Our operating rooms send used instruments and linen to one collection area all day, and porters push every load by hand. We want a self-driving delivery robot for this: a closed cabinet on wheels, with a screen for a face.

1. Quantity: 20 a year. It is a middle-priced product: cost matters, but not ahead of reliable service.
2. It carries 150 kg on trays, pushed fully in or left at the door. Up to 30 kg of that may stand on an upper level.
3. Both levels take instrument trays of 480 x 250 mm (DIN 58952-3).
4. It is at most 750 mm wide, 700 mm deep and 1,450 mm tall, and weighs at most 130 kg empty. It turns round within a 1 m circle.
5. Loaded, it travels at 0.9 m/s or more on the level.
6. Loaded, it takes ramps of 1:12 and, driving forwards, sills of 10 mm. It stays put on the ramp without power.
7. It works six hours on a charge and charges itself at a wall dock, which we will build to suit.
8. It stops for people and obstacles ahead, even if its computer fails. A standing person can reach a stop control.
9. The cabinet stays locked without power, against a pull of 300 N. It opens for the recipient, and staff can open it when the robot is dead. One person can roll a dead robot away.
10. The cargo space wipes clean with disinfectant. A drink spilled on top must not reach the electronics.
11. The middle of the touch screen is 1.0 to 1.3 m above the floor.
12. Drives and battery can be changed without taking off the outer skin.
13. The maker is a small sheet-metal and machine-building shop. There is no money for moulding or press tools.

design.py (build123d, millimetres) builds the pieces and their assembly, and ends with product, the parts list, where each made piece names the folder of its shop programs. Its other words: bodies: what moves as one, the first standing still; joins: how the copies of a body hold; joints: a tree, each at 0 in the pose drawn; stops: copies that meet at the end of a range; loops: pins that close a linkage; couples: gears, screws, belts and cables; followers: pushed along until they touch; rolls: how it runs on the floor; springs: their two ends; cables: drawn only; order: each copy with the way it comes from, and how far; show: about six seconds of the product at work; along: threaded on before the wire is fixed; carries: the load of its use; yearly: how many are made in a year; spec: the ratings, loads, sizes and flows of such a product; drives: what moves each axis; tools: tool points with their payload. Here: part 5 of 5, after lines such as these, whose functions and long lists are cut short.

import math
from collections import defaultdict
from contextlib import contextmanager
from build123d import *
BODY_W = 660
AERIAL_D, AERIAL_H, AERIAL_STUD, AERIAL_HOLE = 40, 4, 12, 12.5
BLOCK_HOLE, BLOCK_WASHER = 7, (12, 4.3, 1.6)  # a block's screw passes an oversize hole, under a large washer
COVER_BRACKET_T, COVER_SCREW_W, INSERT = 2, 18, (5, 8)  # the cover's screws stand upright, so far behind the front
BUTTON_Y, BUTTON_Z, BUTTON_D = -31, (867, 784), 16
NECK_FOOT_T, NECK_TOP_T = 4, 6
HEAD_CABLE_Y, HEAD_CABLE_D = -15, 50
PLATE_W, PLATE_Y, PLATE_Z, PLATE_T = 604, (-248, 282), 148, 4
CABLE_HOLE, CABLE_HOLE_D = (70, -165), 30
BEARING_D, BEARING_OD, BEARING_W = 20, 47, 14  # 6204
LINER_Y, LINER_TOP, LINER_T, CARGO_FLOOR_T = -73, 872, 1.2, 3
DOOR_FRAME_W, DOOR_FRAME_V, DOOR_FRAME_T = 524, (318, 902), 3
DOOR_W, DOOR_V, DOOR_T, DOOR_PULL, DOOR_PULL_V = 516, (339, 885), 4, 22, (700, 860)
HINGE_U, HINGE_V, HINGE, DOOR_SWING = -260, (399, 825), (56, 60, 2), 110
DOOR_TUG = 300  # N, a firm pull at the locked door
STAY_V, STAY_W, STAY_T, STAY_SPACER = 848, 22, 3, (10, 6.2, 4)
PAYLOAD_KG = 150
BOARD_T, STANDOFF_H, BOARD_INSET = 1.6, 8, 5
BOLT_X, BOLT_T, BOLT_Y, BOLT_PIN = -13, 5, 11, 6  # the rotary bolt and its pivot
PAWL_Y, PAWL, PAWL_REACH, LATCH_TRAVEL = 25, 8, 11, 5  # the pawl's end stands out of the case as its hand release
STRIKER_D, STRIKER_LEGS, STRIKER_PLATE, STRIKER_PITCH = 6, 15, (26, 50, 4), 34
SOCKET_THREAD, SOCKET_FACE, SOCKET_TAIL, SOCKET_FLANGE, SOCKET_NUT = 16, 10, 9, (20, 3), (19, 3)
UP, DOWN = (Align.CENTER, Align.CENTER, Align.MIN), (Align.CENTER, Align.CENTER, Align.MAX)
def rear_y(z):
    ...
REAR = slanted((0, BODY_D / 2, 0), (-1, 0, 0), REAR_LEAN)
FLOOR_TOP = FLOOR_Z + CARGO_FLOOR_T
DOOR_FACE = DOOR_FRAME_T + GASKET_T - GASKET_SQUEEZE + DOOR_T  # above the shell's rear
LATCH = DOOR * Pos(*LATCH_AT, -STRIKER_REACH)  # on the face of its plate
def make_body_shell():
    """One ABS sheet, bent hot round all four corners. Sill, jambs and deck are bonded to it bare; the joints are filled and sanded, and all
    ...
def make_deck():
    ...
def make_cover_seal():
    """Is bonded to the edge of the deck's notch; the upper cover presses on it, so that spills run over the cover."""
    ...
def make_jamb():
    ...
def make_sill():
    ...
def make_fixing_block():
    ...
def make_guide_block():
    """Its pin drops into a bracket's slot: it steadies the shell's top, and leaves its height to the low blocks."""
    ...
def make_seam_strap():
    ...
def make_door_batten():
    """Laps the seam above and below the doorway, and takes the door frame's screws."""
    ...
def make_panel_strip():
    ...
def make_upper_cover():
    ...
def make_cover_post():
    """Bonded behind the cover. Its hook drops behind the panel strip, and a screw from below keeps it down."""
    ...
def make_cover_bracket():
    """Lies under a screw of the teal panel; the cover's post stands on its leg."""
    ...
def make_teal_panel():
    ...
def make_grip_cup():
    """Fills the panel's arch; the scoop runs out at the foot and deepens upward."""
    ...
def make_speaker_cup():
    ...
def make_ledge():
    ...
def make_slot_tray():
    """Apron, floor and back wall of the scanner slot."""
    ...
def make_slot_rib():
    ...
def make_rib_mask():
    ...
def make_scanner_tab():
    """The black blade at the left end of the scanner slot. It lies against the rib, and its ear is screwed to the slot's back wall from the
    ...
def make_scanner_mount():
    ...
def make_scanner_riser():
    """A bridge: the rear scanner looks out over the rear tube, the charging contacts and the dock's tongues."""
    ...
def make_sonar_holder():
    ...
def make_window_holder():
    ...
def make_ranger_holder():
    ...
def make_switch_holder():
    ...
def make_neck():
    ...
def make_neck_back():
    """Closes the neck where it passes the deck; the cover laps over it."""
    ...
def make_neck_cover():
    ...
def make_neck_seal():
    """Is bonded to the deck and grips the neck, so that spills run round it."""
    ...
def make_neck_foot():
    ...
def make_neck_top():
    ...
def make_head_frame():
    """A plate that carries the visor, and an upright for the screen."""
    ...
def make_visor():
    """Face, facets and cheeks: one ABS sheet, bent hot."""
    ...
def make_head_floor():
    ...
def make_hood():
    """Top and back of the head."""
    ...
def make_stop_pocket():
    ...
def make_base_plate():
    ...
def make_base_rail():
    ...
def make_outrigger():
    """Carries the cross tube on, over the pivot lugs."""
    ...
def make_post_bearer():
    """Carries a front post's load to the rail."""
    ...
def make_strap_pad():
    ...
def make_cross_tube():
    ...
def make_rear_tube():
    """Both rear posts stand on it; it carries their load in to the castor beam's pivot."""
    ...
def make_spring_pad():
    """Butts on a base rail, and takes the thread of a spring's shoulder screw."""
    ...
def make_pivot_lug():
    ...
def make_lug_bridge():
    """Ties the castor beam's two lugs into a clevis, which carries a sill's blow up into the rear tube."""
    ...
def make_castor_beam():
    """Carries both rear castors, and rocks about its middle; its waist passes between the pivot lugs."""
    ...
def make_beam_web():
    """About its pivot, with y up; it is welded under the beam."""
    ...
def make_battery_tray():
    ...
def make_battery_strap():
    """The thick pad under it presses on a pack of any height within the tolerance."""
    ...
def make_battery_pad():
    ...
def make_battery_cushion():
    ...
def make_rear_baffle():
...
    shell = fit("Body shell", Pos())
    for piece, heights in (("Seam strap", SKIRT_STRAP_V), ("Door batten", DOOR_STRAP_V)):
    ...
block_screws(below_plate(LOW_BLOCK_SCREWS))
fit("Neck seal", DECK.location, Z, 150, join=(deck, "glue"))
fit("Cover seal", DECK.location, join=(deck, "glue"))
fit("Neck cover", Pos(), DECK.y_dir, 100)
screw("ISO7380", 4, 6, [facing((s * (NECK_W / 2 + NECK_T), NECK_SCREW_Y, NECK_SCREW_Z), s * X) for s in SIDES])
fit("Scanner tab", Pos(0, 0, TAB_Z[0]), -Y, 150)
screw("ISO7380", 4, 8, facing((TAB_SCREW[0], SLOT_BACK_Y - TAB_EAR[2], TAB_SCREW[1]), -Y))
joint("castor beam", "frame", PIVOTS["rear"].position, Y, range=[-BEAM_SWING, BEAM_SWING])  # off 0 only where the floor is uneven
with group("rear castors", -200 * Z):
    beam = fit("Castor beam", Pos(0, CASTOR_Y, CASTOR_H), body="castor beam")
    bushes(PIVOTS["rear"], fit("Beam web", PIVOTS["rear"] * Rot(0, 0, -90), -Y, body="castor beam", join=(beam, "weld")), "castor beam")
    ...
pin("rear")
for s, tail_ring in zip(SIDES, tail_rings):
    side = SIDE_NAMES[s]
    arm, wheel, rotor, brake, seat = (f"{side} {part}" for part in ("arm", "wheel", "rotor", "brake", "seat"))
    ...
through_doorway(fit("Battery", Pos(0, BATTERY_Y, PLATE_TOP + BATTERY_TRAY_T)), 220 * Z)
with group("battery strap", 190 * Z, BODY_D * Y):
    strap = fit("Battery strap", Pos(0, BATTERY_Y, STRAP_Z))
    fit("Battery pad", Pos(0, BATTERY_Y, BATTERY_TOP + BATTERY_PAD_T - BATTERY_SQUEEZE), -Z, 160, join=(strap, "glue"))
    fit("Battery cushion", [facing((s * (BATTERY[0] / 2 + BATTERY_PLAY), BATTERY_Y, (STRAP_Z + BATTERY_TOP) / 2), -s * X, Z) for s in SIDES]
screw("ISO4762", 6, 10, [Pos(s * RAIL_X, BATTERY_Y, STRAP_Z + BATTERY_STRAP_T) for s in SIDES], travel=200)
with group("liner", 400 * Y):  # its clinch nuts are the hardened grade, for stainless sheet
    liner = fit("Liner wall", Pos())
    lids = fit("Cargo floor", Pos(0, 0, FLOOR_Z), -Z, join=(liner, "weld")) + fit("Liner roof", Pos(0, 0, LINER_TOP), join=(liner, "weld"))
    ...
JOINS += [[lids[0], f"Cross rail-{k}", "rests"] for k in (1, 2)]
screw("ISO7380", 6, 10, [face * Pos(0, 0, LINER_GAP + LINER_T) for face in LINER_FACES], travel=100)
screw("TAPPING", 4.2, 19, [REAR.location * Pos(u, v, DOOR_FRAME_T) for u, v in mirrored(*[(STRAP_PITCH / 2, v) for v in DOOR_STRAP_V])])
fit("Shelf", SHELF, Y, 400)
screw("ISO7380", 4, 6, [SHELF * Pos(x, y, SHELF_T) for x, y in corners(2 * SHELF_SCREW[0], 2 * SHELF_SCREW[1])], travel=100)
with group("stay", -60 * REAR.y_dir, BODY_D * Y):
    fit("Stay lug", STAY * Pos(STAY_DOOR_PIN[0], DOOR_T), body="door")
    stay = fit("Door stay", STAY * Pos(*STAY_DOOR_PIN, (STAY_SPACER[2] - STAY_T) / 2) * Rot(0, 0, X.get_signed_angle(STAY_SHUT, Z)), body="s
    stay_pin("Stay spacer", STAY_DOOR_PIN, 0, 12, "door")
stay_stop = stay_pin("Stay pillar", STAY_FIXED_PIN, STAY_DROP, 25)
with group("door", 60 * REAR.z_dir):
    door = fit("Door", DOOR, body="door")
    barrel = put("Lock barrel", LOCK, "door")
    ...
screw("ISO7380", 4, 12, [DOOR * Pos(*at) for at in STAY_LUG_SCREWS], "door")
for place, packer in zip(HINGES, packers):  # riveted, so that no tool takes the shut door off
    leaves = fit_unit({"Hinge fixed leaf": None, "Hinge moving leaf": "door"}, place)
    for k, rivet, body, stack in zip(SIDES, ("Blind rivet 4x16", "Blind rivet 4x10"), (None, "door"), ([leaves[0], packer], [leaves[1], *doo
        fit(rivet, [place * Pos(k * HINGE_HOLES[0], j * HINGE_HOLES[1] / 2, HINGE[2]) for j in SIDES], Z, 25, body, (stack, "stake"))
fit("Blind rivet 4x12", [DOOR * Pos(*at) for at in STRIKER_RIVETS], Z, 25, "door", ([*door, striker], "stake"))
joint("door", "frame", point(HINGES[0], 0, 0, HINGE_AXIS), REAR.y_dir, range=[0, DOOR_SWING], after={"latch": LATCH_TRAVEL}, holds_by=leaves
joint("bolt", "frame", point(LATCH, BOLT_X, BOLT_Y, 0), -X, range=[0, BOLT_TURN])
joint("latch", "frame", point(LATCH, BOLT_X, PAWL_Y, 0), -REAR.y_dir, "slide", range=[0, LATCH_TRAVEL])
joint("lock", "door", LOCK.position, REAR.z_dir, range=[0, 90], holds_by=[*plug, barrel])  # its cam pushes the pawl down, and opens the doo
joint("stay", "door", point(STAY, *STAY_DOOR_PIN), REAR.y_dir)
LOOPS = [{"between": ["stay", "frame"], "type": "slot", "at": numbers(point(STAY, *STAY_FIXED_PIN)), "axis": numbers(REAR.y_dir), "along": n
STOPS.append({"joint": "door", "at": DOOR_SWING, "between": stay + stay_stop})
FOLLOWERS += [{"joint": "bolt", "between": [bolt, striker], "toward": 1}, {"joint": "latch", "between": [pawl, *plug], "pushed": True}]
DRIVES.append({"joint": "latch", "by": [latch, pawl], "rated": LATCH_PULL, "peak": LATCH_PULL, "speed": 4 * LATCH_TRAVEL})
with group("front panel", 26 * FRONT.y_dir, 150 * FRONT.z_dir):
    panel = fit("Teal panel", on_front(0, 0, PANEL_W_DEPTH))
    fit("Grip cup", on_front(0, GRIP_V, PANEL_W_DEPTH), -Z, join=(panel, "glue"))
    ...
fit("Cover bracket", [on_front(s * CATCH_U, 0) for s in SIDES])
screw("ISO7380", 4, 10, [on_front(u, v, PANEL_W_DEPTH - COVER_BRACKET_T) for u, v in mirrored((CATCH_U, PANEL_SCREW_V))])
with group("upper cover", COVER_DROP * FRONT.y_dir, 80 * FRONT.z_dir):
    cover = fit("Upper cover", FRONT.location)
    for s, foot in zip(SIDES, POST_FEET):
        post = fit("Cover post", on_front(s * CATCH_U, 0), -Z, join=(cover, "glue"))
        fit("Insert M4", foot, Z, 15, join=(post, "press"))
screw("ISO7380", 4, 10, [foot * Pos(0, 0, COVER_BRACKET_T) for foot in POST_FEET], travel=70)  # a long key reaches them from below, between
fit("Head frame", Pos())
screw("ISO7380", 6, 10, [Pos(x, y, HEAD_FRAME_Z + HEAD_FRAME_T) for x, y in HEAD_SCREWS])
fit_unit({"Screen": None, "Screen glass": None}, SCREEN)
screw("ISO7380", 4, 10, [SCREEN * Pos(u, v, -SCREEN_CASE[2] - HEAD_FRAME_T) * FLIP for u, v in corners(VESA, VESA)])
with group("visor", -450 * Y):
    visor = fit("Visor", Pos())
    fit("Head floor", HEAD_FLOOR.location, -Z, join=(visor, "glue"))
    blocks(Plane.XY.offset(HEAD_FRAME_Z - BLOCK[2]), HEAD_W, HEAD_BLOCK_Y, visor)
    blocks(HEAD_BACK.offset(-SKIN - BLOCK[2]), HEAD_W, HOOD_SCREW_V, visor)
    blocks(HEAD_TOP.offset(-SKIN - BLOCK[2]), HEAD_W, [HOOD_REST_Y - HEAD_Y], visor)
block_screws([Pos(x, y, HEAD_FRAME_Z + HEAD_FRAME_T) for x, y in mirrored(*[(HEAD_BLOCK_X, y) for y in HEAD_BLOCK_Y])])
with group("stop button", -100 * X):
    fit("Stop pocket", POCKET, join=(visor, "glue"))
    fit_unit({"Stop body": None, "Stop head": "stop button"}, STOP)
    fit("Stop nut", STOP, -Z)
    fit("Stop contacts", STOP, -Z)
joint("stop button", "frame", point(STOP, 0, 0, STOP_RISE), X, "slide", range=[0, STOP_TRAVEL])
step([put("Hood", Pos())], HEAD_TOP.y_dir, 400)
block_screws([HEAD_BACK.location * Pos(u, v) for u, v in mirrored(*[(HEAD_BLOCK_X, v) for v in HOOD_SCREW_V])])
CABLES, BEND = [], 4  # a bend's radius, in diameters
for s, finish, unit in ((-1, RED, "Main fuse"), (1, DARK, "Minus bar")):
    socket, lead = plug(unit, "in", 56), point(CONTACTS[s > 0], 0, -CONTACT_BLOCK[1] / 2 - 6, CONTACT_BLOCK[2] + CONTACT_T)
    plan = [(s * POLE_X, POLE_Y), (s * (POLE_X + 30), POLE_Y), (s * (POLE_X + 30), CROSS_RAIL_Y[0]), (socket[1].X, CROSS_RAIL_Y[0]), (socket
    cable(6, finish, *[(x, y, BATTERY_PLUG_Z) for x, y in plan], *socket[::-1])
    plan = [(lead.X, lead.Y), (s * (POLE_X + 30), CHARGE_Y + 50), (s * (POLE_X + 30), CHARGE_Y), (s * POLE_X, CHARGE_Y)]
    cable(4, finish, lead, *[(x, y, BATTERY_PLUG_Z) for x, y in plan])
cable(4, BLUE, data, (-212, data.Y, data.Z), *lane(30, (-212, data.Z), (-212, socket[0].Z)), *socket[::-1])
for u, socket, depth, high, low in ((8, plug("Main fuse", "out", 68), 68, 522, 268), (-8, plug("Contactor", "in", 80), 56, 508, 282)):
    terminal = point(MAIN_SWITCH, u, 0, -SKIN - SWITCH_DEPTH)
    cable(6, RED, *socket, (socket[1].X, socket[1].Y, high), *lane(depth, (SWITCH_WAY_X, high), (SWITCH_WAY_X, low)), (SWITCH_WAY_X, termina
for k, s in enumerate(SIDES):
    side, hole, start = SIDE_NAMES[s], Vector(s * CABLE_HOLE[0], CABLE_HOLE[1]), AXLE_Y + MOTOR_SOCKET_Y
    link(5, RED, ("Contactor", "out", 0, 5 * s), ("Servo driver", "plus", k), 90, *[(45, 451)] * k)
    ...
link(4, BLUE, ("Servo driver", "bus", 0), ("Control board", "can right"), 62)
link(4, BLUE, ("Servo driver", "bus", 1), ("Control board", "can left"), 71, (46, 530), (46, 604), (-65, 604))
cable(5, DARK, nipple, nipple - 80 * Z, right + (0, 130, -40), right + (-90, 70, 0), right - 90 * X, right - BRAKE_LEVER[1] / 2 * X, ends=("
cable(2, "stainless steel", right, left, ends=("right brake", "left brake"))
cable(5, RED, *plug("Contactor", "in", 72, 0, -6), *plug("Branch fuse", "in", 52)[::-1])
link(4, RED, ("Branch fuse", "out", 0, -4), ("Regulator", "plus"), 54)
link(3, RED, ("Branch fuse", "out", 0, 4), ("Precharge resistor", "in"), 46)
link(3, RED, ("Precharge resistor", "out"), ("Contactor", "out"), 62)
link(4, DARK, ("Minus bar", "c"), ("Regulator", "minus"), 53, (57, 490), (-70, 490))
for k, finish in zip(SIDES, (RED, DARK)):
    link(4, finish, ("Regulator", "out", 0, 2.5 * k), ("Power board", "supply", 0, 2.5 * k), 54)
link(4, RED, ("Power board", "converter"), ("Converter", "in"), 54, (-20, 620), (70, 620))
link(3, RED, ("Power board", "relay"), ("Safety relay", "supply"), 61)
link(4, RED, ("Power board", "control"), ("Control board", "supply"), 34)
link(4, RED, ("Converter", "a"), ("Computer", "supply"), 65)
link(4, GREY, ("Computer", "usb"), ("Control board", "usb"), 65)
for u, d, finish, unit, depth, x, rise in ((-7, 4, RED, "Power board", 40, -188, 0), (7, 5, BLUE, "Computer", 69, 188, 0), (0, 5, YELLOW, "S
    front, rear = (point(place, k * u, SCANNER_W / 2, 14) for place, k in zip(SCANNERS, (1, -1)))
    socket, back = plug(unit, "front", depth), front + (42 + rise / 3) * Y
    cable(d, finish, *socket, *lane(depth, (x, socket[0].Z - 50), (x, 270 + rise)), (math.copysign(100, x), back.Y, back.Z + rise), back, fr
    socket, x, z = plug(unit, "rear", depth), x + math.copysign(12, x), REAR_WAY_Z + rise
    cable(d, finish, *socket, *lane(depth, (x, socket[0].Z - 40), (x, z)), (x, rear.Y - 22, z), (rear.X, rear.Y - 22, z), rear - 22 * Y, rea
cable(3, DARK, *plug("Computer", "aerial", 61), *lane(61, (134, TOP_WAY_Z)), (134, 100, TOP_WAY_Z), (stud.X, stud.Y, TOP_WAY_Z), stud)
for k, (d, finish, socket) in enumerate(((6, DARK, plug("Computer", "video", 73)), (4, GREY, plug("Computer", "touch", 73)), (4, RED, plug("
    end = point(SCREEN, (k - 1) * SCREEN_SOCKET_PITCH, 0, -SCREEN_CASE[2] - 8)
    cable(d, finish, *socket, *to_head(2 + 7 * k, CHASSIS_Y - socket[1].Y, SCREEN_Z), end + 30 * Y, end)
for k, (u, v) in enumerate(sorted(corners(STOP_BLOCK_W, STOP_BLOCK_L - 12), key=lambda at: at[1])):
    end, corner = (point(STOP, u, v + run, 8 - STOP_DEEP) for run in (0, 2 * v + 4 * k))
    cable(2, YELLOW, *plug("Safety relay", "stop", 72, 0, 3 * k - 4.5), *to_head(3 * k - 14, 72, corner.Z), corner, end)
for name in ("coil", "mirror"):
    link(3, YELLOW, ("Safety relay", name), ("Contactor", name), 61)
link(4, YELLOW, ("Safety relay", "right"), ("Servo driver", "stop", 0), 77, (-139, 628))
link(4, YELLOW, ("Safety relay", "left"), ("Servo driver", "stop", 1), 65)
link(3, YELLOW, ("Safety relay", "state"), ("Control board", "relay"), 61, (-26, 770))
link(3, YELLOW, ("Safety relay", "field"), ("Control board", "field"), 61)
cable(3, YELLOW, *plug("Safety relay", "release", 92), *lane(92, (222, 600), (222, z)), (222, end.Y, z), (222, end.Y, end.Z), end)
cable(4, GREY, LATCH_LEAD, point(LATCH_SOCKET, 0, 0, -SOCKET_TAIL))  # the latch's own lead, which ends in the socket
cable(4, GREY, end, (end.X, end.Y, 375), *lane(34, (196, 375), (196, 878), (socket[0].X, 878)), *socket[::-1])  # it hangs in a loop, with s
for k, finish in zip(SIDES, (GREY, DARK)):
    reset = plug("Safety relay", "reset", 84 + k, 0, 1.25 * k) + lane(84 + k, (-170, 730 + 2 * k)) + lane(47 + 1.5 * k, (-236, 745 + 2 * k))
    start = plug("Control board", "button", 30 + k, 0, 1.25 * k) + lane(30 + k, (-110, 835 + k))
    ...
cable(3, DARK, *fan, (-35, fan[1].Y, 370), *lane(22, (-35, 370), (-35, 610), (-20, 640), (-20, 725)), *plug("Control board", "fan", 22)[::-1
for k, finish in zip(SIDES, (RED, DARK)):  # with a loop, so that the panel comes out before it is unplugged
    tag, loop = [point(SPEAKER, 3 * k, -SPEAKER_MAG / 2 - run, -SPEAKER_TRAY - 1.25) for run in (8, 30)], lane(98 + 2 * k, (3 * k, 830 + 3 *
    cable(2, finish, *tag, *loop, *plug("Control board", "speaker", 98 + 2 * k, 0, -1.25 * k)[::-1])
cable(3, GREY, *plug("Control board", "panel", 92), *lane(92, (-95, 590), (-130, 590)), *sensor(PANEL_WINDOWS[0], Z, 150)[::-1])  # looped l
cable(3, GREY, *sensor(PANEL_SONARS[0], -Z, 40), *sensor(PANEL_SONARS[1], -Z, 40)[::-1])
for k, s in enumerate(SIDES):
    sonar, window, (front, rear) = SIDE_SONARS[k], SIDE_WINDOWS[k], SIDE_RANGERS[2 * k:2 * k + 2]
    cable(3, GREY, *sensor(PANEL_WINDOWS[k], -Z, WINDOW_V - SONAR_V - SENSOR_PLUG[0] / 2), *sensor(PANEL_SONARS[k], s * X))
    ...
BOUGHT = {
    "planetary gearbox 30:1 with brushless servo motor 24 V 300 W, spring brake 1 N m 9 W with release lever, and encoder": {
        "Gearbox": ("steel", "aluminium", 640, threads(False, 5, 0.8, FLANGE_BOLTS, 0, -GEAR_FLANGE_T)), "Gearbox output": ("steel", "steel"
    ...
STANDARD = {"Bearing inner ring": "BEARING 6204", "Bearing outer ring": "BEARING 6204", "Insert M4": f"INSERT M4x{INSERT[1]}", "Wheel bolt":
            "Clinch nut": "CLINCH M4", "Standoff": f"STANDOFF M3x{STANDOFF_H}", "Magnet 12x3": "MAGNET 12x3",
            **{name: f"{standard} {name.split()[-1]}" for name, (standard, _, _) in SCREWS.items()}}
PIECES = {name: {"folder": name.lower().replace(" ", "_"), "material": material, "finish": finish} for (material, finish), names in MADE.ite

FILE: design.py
PIECES |= {name: {"bought": unit, **dict(zip(("material", "finish", "grams", "threads"), data))} for unit, parts in BOUGHT.items() for name, data in parts.items()}
PIECES |= {name: {"bought": standard} for name, standard in STANDARD.items()}
for name in ("Speaker cone", "Bore circlip"):
    PIECES[name]["flexible"] = True
for name in ("Blind rivet 4x10", "Blind rivet 4x12", "Blind rivet 4x16"):
    PIECES[name]["set"] = True


def copies(piece, shape):
    return [place * shape for place in AT[piece]]


if __name__ == "__main__":
    assembly = Compound(children=[
        *copies("Base plate", make_base_plate()),  # Base plate
        *copies("Base rail", make_base_rail()),  # Base rail
        *copies("Outrigger", make_outrigger()),  # Outrigger
        *copies("Post bearer", make_post_bearer()),  # Post bearer
        *copies("Strap pad", make_strap_pad()),  # Strap pad
        *copies("Cross tube", make_cross_tube()),  # Cross tube
        *copies("Rear tube", make_rear_tube()),  # Rear tube
        *copies("Spring pad", make_spring_pad()),  # Spring pad
        *copies("Battery tray", make_battery_tray()),  # Battery tray
        *copies("Pivot lug", make_pivot_lug()),  # Pivot lug
        *copies("Lug bridge", make_lug_bridge()),  # Lug bridge
        *copies("Castor beam", make_castor_beam()),  # Castor beam
        *copies("Beam web", make_beam_web()),  # Beam web
        *copies("Grommet", make_grommet(CABLE_HOLE_D, PLATE_T)),  # Grommet
        *copies("Bearing housing", make_bearing_housing()),  # Bearing housing
        *copies("Wheel shaft", make_wheel_shaft()),  # Wheel shaft
        *copies("Bearing inner ring", ring(28.6, BEARING_D, BEARING_W)),  # Bearing inner ring
        *copies("Bearing outer ring", ring(BEARING_OD, 29, BEARING_W)),  # Bearing outer ring
        *copies("Inner spacer", make_inner_spacer()),  # Inner spacer
        *copies("Outer spacer", make_outer_spacer()),  # Outer spacer
        *copies("Bore circlip", make_bore_circlip()),  # Bore circlip
        *copies("Swing arm", make_swing_arm()),  # Swing arm
        *copies("Pivot bush", make_pivot_bush()),  # Pivot bush
        *copies("Gearbox", make_gearbox_housing()),  # Gearbox
        *copies("Gearbox output", make_gearbox_output()),  # Gearbox output
        *copies("Motor stator", make_motor_stator()),  # Motor stator
        *copies("Motor rotor", make_motor_rotor()),  # Motor rotor
        *copies("Brake", make_motor_brake()),  # Brake
        *copies("Brake lever", make_brake_lever()),  # Brake lever
        *copies("Encoder", make_motor_encoder()),  # Encoder
        *copies("Cap screw M5x50", make_screw(*SCREWS["Cap screw M5x50"])),  # Cap screw M5x50
        *copies("Castor pad", make_castor_pad()),  # Castor pad
        *copies("Wheel key", make_wheel_key()),  # Wheel key
        *copies("Wheel centre", make_wheel_centre()),  # Wheel centre
        *copies("Wheel tread", make_wheel_tread()),  # Wheel tread
        *copies("End cap", make_end_cap()),  # End cap
        *copies("Wheel bolt", make_hexagon_bolt(13, 5.3, 8, 16)),  # Wheel bolt
        *copies("Pivot pin", make_pivot_pin()),  # Pivot pin
        *copies("Pin keeper", make_pin_keeper()),  # Pin keeper
        *copies("Rebound ring", make_rebound_ring()),  # Rebound ring
        *copies("Shoulder screw", make_shoulder_screw()),  # Shoulder screw
        *copies("Spring seat", make_spring_seat()),  # Spring seat
        *copies("Pitch spring", make_pitch_spring()),  # Pitch spring
        *copies("Spring sleeve", make_spring_sleeve()),  # Spring sleeve
        *copies("Scanner mount", make_scanner_mount()),  # Scanner mount
        *copies("Scanner riser", make_scanner_riser()),  # Scanner riser
        *copies("Scanner", make_scanner_base()),  # Scanner
        *copies("Scanner cap", make_scanner_cap()),  # Scanner cap
        *copies("Cap screw M3x35", make_screw(*SCREWS["Cap screw M3x35"])),  # Cap screw M3x35
        *copies("Cap screw M3x10", make_screw(*SCREWS["Cap screw M3x10"])),  # Cap screw M3x10
        *copies("Slot tray", make_slot_tray()),  # Slot tray
        *copies("Clinch nut", make_clinch_nut()),  # Clinch nut
        *copies("Slot rib", make_slot_rib()),  # Slot rib
        *copies("Tapping screw 2.9x9.5", make_screw(*SCREWS["Tapping screw 2.9x9.5"])),  # Tapping screw 2.9x9.5
        *copies("Rib mask", make_rib_mask()),  # Rib mask
        *copies("Button screw M4x8", make_screw(*SCREWS["Button screw M4x8"])),  # Button screw M4x8
        *copies("Rear baffle", make_rear_baffle()),  # Rear baffle
        *copies("Button screw M4x6", make_screw(*SCREWS["Button screw M4x6"])),  # Button screw M4x6
        *copies("Contact block", make_contact_block()),  # Contact block
        *copies("Tapping screw 4.2x19", make_screw(*SCREWS["Tapping screw 4.2x19"])),  # Tapping screw 4.2x19
        *copies("Charging contact", make_charging_contact()),  # Charging contact
        *copies("Cross rail", make_cross_rail()),  # Cross rail
        *copies("Slot nut", make_slot_nut()),  # Slot nut
        *copies("Side rail", make_side_rail()),  # Side rail
        *copies("Cap screw M8x40", make_screw(*SCREWS["Cap screw M8x40"])),  # Cap screw M8x40
        *copies("Post", make_post()),  # Post
        *copies("Rear post", make_rear_post()),  # Rear post
        *copies("Shell bracket", make_shell_bracket()),  # Shell bracket
        *copies("Button screw M6x10", make_screw(*SCREWS["Button screw M6x10"])),  # Button screw M6x10
        *copies("Button screw M8x25", make_screw(*SCREWS["Button screw M8x25"])),  # Button screw M8x25
        *copies("Button screw M8x20", make_screw(*SCREWS["Button screw M8x20"])),  # Button screw M8x20
        *copies("Castor plate", make_castor_plate()),  # Castor plate
        *copies("Castor fork", make_castor_fork()),  # Castor fork
        *copies("Castor wheel", make_castor_wheel()),  # Castor wheel
        *copies("Cap screw M8x12", make_screw(*SCREWS["Cap screw M8x12"])),  # Cap screw M8x12
        *copies("Release base", make_release_base()),  # Release base
        *copies("Release lever", make_release_lever()),  # Release lever
        *copies("Cap screw M4x20", make_screw(*SCREWS["Cap screw M4x20"])),  # Cap screw M4x20
        *copies("Electronics plate", make_electronics_plate()),  # Electronics plate
        *copies("Standoff", ring(4.2, 3, STANDOFF_H)),  # Standoff
        *copies("Fan frame", make_fan_frame()),  # Fan frame
        *copies("Fan rotor", make_fan_rotor()),  # Fan rotor
        *copies("Fan guard", make_fan_guard()),  # Fan guard
        *copies("Cap screw M4x30", make_screw(*SCREWS["Cap screw M4x30"])),  # Cap screw M4x30
        *copies("Servo driver", make_unit("Servo driver", 9)),  # Servo driver
        *copies("Main fuse", make_unit("Main fuse")),  # Main fuse
        *copies("Minus bar", make_unit("Minus bar")),  # Minus bar
        *copies("Contactor", make_unit("Contactor")),  # Contactor
        *copies("Branch fuse", make_unit("Branch fuse")),  # Branch fuse
        *copies("Precharge resistor", make_unit("Precharge resistor")),  # Precharge resistor
        *copies("Regulator", make_unit("Regulator", 13)),  # Regulator
        *copies("Safety relay", make_unit("Safety relay")),  # Safety relay
        *copies("Converter", make_unit("Converter", 13)),  # Converter
        *copies("Computer", make_unit("Computer", 19)),  # Computer
        *copies("Power board", make_power_board()),  # Power board
        *copies("Control board", make_control_board()),  # Control board
        *copies("Pan screw M3x6", make_screw(*SCREWS["Pan screw M3x6"])),  # Pan screw M3x6
        *copies("Neck", make_neck()),  # Neck
        *copies("Neck foot", make_neck_foot()),  # Neck foot
        *copies("Neck back", make_neck_back()),  # Neck back
        *copies("Neck top", make_neck_top()),  # Neck top
        *copies("Neck grommet", make_grommet(HEAD_CABLE_D, NECK_TOP_T)),  # Neck grommet
        *copies("Neck seal", make_neck_seal()),  # Neck seal
        *copies("Cover seal", make_cover_seal()),  # Cover seal
        *copies("Neck cover", make_neck_cover()),  # Neck cover
        *copies("Body shell", make_body_shell()),  # Body shell
        *copies("Seam strap", make_seam_strap()),  # Seam strap
        *copies("Door batten", make_door_batten()),  # Door batten
        *copies("Sill", make_sill()),  # Sill
        *copies("Jamb", make_jamb()),  # Jamb
        *copies("Ledge", make_ledge()),  # Ledge
        *copies("Panel strip", make_panel_strip()),  # Panel strip
        *copies("Tapping screw 4.2x16", make_screw(*SCREWS["Tapping screw 4.2x16"])),  # Tapping screw 4.2x16
        *copies("Fixing block", make_fixing_block()),  # Fixing block
        *copies("Guide block", make_guide_block()),  # Guide block
        *copies("Block washer", ring(*BLOCK_WASHER)),  # Block washer
        *copies("Ranger holder", make_ranger_holder()),  # Ranger holder
        *copies("Ranger", make_ranger()),  # Ranger
        *copies("Sonar holder", make_sonar_holder()),  # Sonar holder
        *copies("Sonar", make_sonar()),  # Sonar
        *copies("Sonar can", make_sonar_can()),  # Sonar can
        *copies("Window holder", make_window_holder()),  # Window holder
        *copies("Window sensor", make_window_sensor()),  # Window sensor
        *copies("Switch holder", make_switch_holder()),  # Switch holder
        *copies("Main switch", make_main_switch()),  # Main switch
        *copies("Switch spindle", make_switch_spindle()),  # Switch spindle
        *copies("Switch lever", make_switch_lever()),  # Switch lever
        *copies("Blue button", make_button_body()),  # Blue button
        *copies("Blue button cap", make_button_cap()),  # Blue button cap
        *copies("Blue button nut", hexagon_nut(19, BUTTON_D, 3)),  # Blue button nut
        *copies("Green button", make_button_body()),  # Green button
        *copies("Green button cap", make_button_cap()),  # Green button cap
        *copies("Green button nut", hexagon_nut(19, BUTTON_D, 3)),  # Green button nut
        *copies("Reed switch", make_reed_switch()),  # Reed switch
        *copies("Deck", make_deck()),  # Deck
        *copies("Aerial", make_aerial()),  # Aerial
        *copies("Aerial nut", hexagon_nut(17, AERIAL_STUD, 3)),  # Aerial nut
        *copies("Scanner tab", make_scanner_tab()),  # Scanner tab
        *copies("Liner wall", make_liner_wall()),  # Liner wall
        *copies("Cargo floor", make_cargo_floor()),  # Cargo floor
        *copies("Liner roof", make_liner_roof()),  # Liner roof
        *copies("Liner spacer", make_liner_spacer()),  # Liner spacer
        *copies("Shelf rail", make_shelf_rail()),  # Shelf rail
        *copies("Stay bar", make_stay_bar()),  # Stay bar
        *copies("Door frame", make_door_frame()),  # Door frame
        *copies("Hinge packer", make_hinge_packer()),  # Hinge packer
        *copies("Door gasket", make_door_gasket()),  # Door gasket
        *copies("Latch plate", make_latch_plate()),  # Latch plate
        *copies("Latch socket", make_latch_socket()),  # Latch socket
        *copies("Latch socket nut", hexagon_nut(SOCKET_NUT[0], SOCKET_THREAD, SOCKET_NUT[1])),  # Latch socket nut
        *copies("Latch plug", make_latch_plug()),  # Latch plug
        *copies("Latch body", make_latch_body()),  # Latch body
        *copies("Latch bolt", make_latch_bolt()),  # Latch bolt
        *copies("Latch pawl", make_latch_pawl()),  # Latch pawl
        *copies("Striker", make_striker()),  # Striker
        *copies("Shelf", make_shelf()),  # Shelf
        *copies("Battery", make_battery()),  # Battery
        *copies("Battery strap", make_battery_strap()),  # Battery strap
        *copies("Battery pad", make_battery_pad()),  # Battery pad
        *copies("Battery cushion", make_battery_cushion()),  # Battery cushion
        *copies("Cap screw M6x10", make_screw(*SCREWS["Cap screw M6x10"])),  # Cap screw M6x10
        *copies("Stay lug", make_stay_lug()),  # Stay lug
        *copies("Door stay", make_door_stay()),  # Door stay
        *copies("Stay spacer", ring(*STAY_SPACER)),  # Stay spacer
        *copies("Stay pillar", ring(*STAY_SPACER[:2], STAY_SPACER[2] + STAY_DROP)),  # Stay pillar
        *copies("Stay washer", ring(18, 6.4, 1.6)),  # Stay washer
        *copies("Button screw M6x12", make_screw(*SCREWS["Button screw M6x12"])),  # Button screw M6x12
        *copies("Button screw M6x25", make_screw(*SCREWS["Button screw M6x25"])),  # Button screw M6x25
        *copies("Door", make_door()),  # Door
        *copies("Lock barrel", make_lock_barrel()),  # Lock barrel
        *copies("Lock nut", make_lock_nut()),  # Lock nut
        *copies("Lock plug", make_lock_plug()),  # Lock plug
        *copies("Magnet 12x3", rod(12, 3)),  # Magnet 12x3
        *copies("Button screw M4x12", make_screw(*SCREWS["Button screw M4x12"])),  # Button screw M4x12
        *copies("Hinge fixed leaf", make_hinge_fixed_leaf()),  # Hinge fixed leaf
        *copies("Hinge moving leaf", make_hinge_moving_leaf()),  # Hinge moving leaf
        *copies("Blind rivet 4x10", make_blind_rivet(HINGE[2] + DOOR_T)),  # Blind rivet 4x10
        *copies("Blind rivet 4x12", make_blind_rivet(DOOR_T + STRIKER_PLATE[2])),  # Blind rivet 4x12
        *copies("Blind rivet 4x16", make_blind_rivet(HINGE[2] + DOOR_FACE - DOOR_FRAME_T)),  # Blind rivet 4x16
        *copies("Teal panel", make_teal_panel()),  # Teal panel
        *copies("Grip cup", make_grip_cup()),  # Grip cup
        *copies("Speaker cup", make_speaker_cup()),  # Speaker cup
        *copies("Speaker frame", make_speaker_frame()),  # Speaker frame
        *copies("Speaker magnet", make_speaker_magnet()),  # Speaker magnet
        *copies("Speaker cone", make_speaker_cone()),  # Speaker cone
        *copies("Speaker tags", make_speaker_terminals()),  # Speaker tags
        *copies("Tapping screw 4.2x9.5", make_screw(*SCREWS["Tapping screw 4.2x9.5"])),  # Tapping screw 4.2x9.5
        *copies("Upper cover", make_upper_cover()),  # Upper cover
        *copies("Cover post", make_cover_post()),  # Cover post
        *copies("Insert M4", ring(INSERT[0], 4, INSERT[1], DOWN)),  # Insert M4
        *copies("Cover bracket", make_cover_bracket()),  # Cover bracket
        *copies("Head frame", make_head_frame()),  # Head frame
        *copies("Screen", make_screen_case()),  # Screen
        *copies("Screen glass", make_screen_glass()),  # Screen glass
        *copies("Button screw M4x10", make_screw(*SCREWS["Button screw M4x10"])),  # Button screw M4x10
        *copies("Visor", make_visor()),  # Visor
        *copies("Head floor", make_head_floor()),  # Head floor
        *copies("Stop pocket", make_stop_pocket()),  # Stop pocket
        *copies("Stop body", make_stop_body()),  # Stop body
        *copies("Stop head", make_stop_head()),  # Stop head
        *copies("Stop nut", make_stop_nut()),  # Stop nut
        *copies("Stop contacts", make_stop_contacts()),  # Stop contacts
        *copies("Hood", make_hood()),  # Hood
    ])

product = {
    "name": "Hospital delivery robot",
    "yearly": 20,
    "pieces": PIECES,
    "bodies": BODIES,
    "joins": JOINS,
    "joints": JOINTS,
    "stops": STOPS,
    "loops": LOOPS,
    "couples": COUPLES,
    "followers": FOLLOWERS,
    "springs": SPRINGS,
    "drives": DRIVES,
    "rolls": {"along": [0, -1, 0], "wheels": ROLLING},
    "tools": [{"on": "Cargo floor-1", "at": numbers((0, (LINER_Y + rear_y(FLOOR_TOP)) / 2, FLOOR_TOP)), "payload_kg": PAYLOAD_KG}],
    # The whole payload may stand on the floor, or up to a fifth of it on the shelf.
    "carries": [{"on": ["Cargo floor-1"], "newtons": round(PAYLOAD_KG * 9.81)}, {"on": ["Shelf-1"], "newtons": round(0.2 * PAYLOAD_KG * 9.81)}],

    # Rails:
    #   Battery, 20 to 29.2 V, 50 A: battery, main fuse, main switch, then the contactor and the branch fuse (6 mm2); the minus bar is the return.
    #   Drives, 2 x 15 A, 2 x 25 A peak: contactor to both servo drivers (6 mm2); each feeds its motor and reads its encoder.
    #   Branch, 10 A (2.5 mm2): branch fuse to the regulator, and to the 22 ohm resistor that fills the drivers' capacitors before the contactor closes.
    #   24 V regulated, 6 A (2.5 mm2 to the power board), fused there: converter 5 A, control board 3 A, safety relay 2 A, each scanner 1 A.
    #   12 V, 8 A: converter to computer and screen.
    #   5 V, 2 A: made on the control board, for its controller, the amplifier and the three RS485 chains of sonars, window sensors and rangers.
    # The control board switches both brakes (0.38 A each), the door latch (0.35 A) and the fan, drives the speaker, talks USB to the computer and CAN to the
    # drivers and to the battery's gauge (charge, current, temperature), and reads the door's reed switch, the latch's bolt switch, the green start button and
    # the safety relay's state. The robot sets off only with door and bolt home. The scanners, the aerial and the screen's video and touch go to the computer.
    # Stops, whatever the computer does: the safety relay has both drivers brake at 1.5 m/s2 (0.5 in reverse and down a ramp), and after 0.8 s takes off their torque (STO) and
    # the brakes' supply.
    #   Protective stop, on a scanner's field output: it clears by itself 2 s after the field is free, and the robot goes on.
    #   Latched stop, on either channel of the stop button, a scanner's fault output, the brake release's switch, or the control board's watchdog, which
    #   falls still when the computer does: the contactor drops too. The blue button resets it, but only if the contactor's mirror contact has closed.
    # The control board asks for a field on its two field lines. The relay sets both scanners' field inputs through its cables to them, and grants a short
    # field only while the safe speed outputs of both drivers, in their stop cables, agree; if they don't, it stops the robot.
    #   Ahead, to 1.05 m/s (0.4 down a ramp): 1.1 m in front, three times a level stop; nothing behind.
    #   Slow, to 0.3 m/s, for turning, lifts and reversing: 0.2 m round both ends.
    #   Docking, to 0.1 m/s: 50 mm behind the shell. The dock's body stays outside that, and its tongues pass under the scanner's plane.
    # The spring brakes give 2 x 1 N m x 30 / 0.1 m = 600 N, and hold the loaded robot on 1:8 (320 N). It is rated for ramps to 1:12 and sills to 10 mm, taken forward.
    # The charging contacts go to the battery's charge port (20 A), which is dead until it senses the dock.
    "cables": CABLES,
    "order": ORDER,
    "show": [
        {"move": {"roll": 700}, "seconds": 1.6},
        {"move": {"latch": LATCH_TRAVEL}, "seconds": 0.3},
        {"move": {"door": DOOR_SWING}, "seconds": 1.2},
        {"move": {"door": 0}, "seconds": 1},
        {"move": {"latch": 0}, "seconds": 0.3},
        {"move": {f"swivel {k}": 180 for k in (1, 2, 3, 4)}, "seconds": 0.4},
        {"move": {"roll": 0}, "seconds": 1.6},
    ],
    "spec": {
        "size": [BODY_W, None, 1315],
        "grams": 100000,
        "volts": 25.6,
        "run_hours": 6,
        "loads": [{"on": "Striker-1", "newtons": DOOR_TUG, "way": numbers(-REAR.z_dir), "at": numbers(point(LATCH, BOLT_X, 0, 0))},
                  {"on": "Latch body-1", "newtons": DOOR_TUG, "way": numbers(REAR.z_dir), "at": numbers(point(LATCH, BOLT_X, 0, 0))}],
    },
}
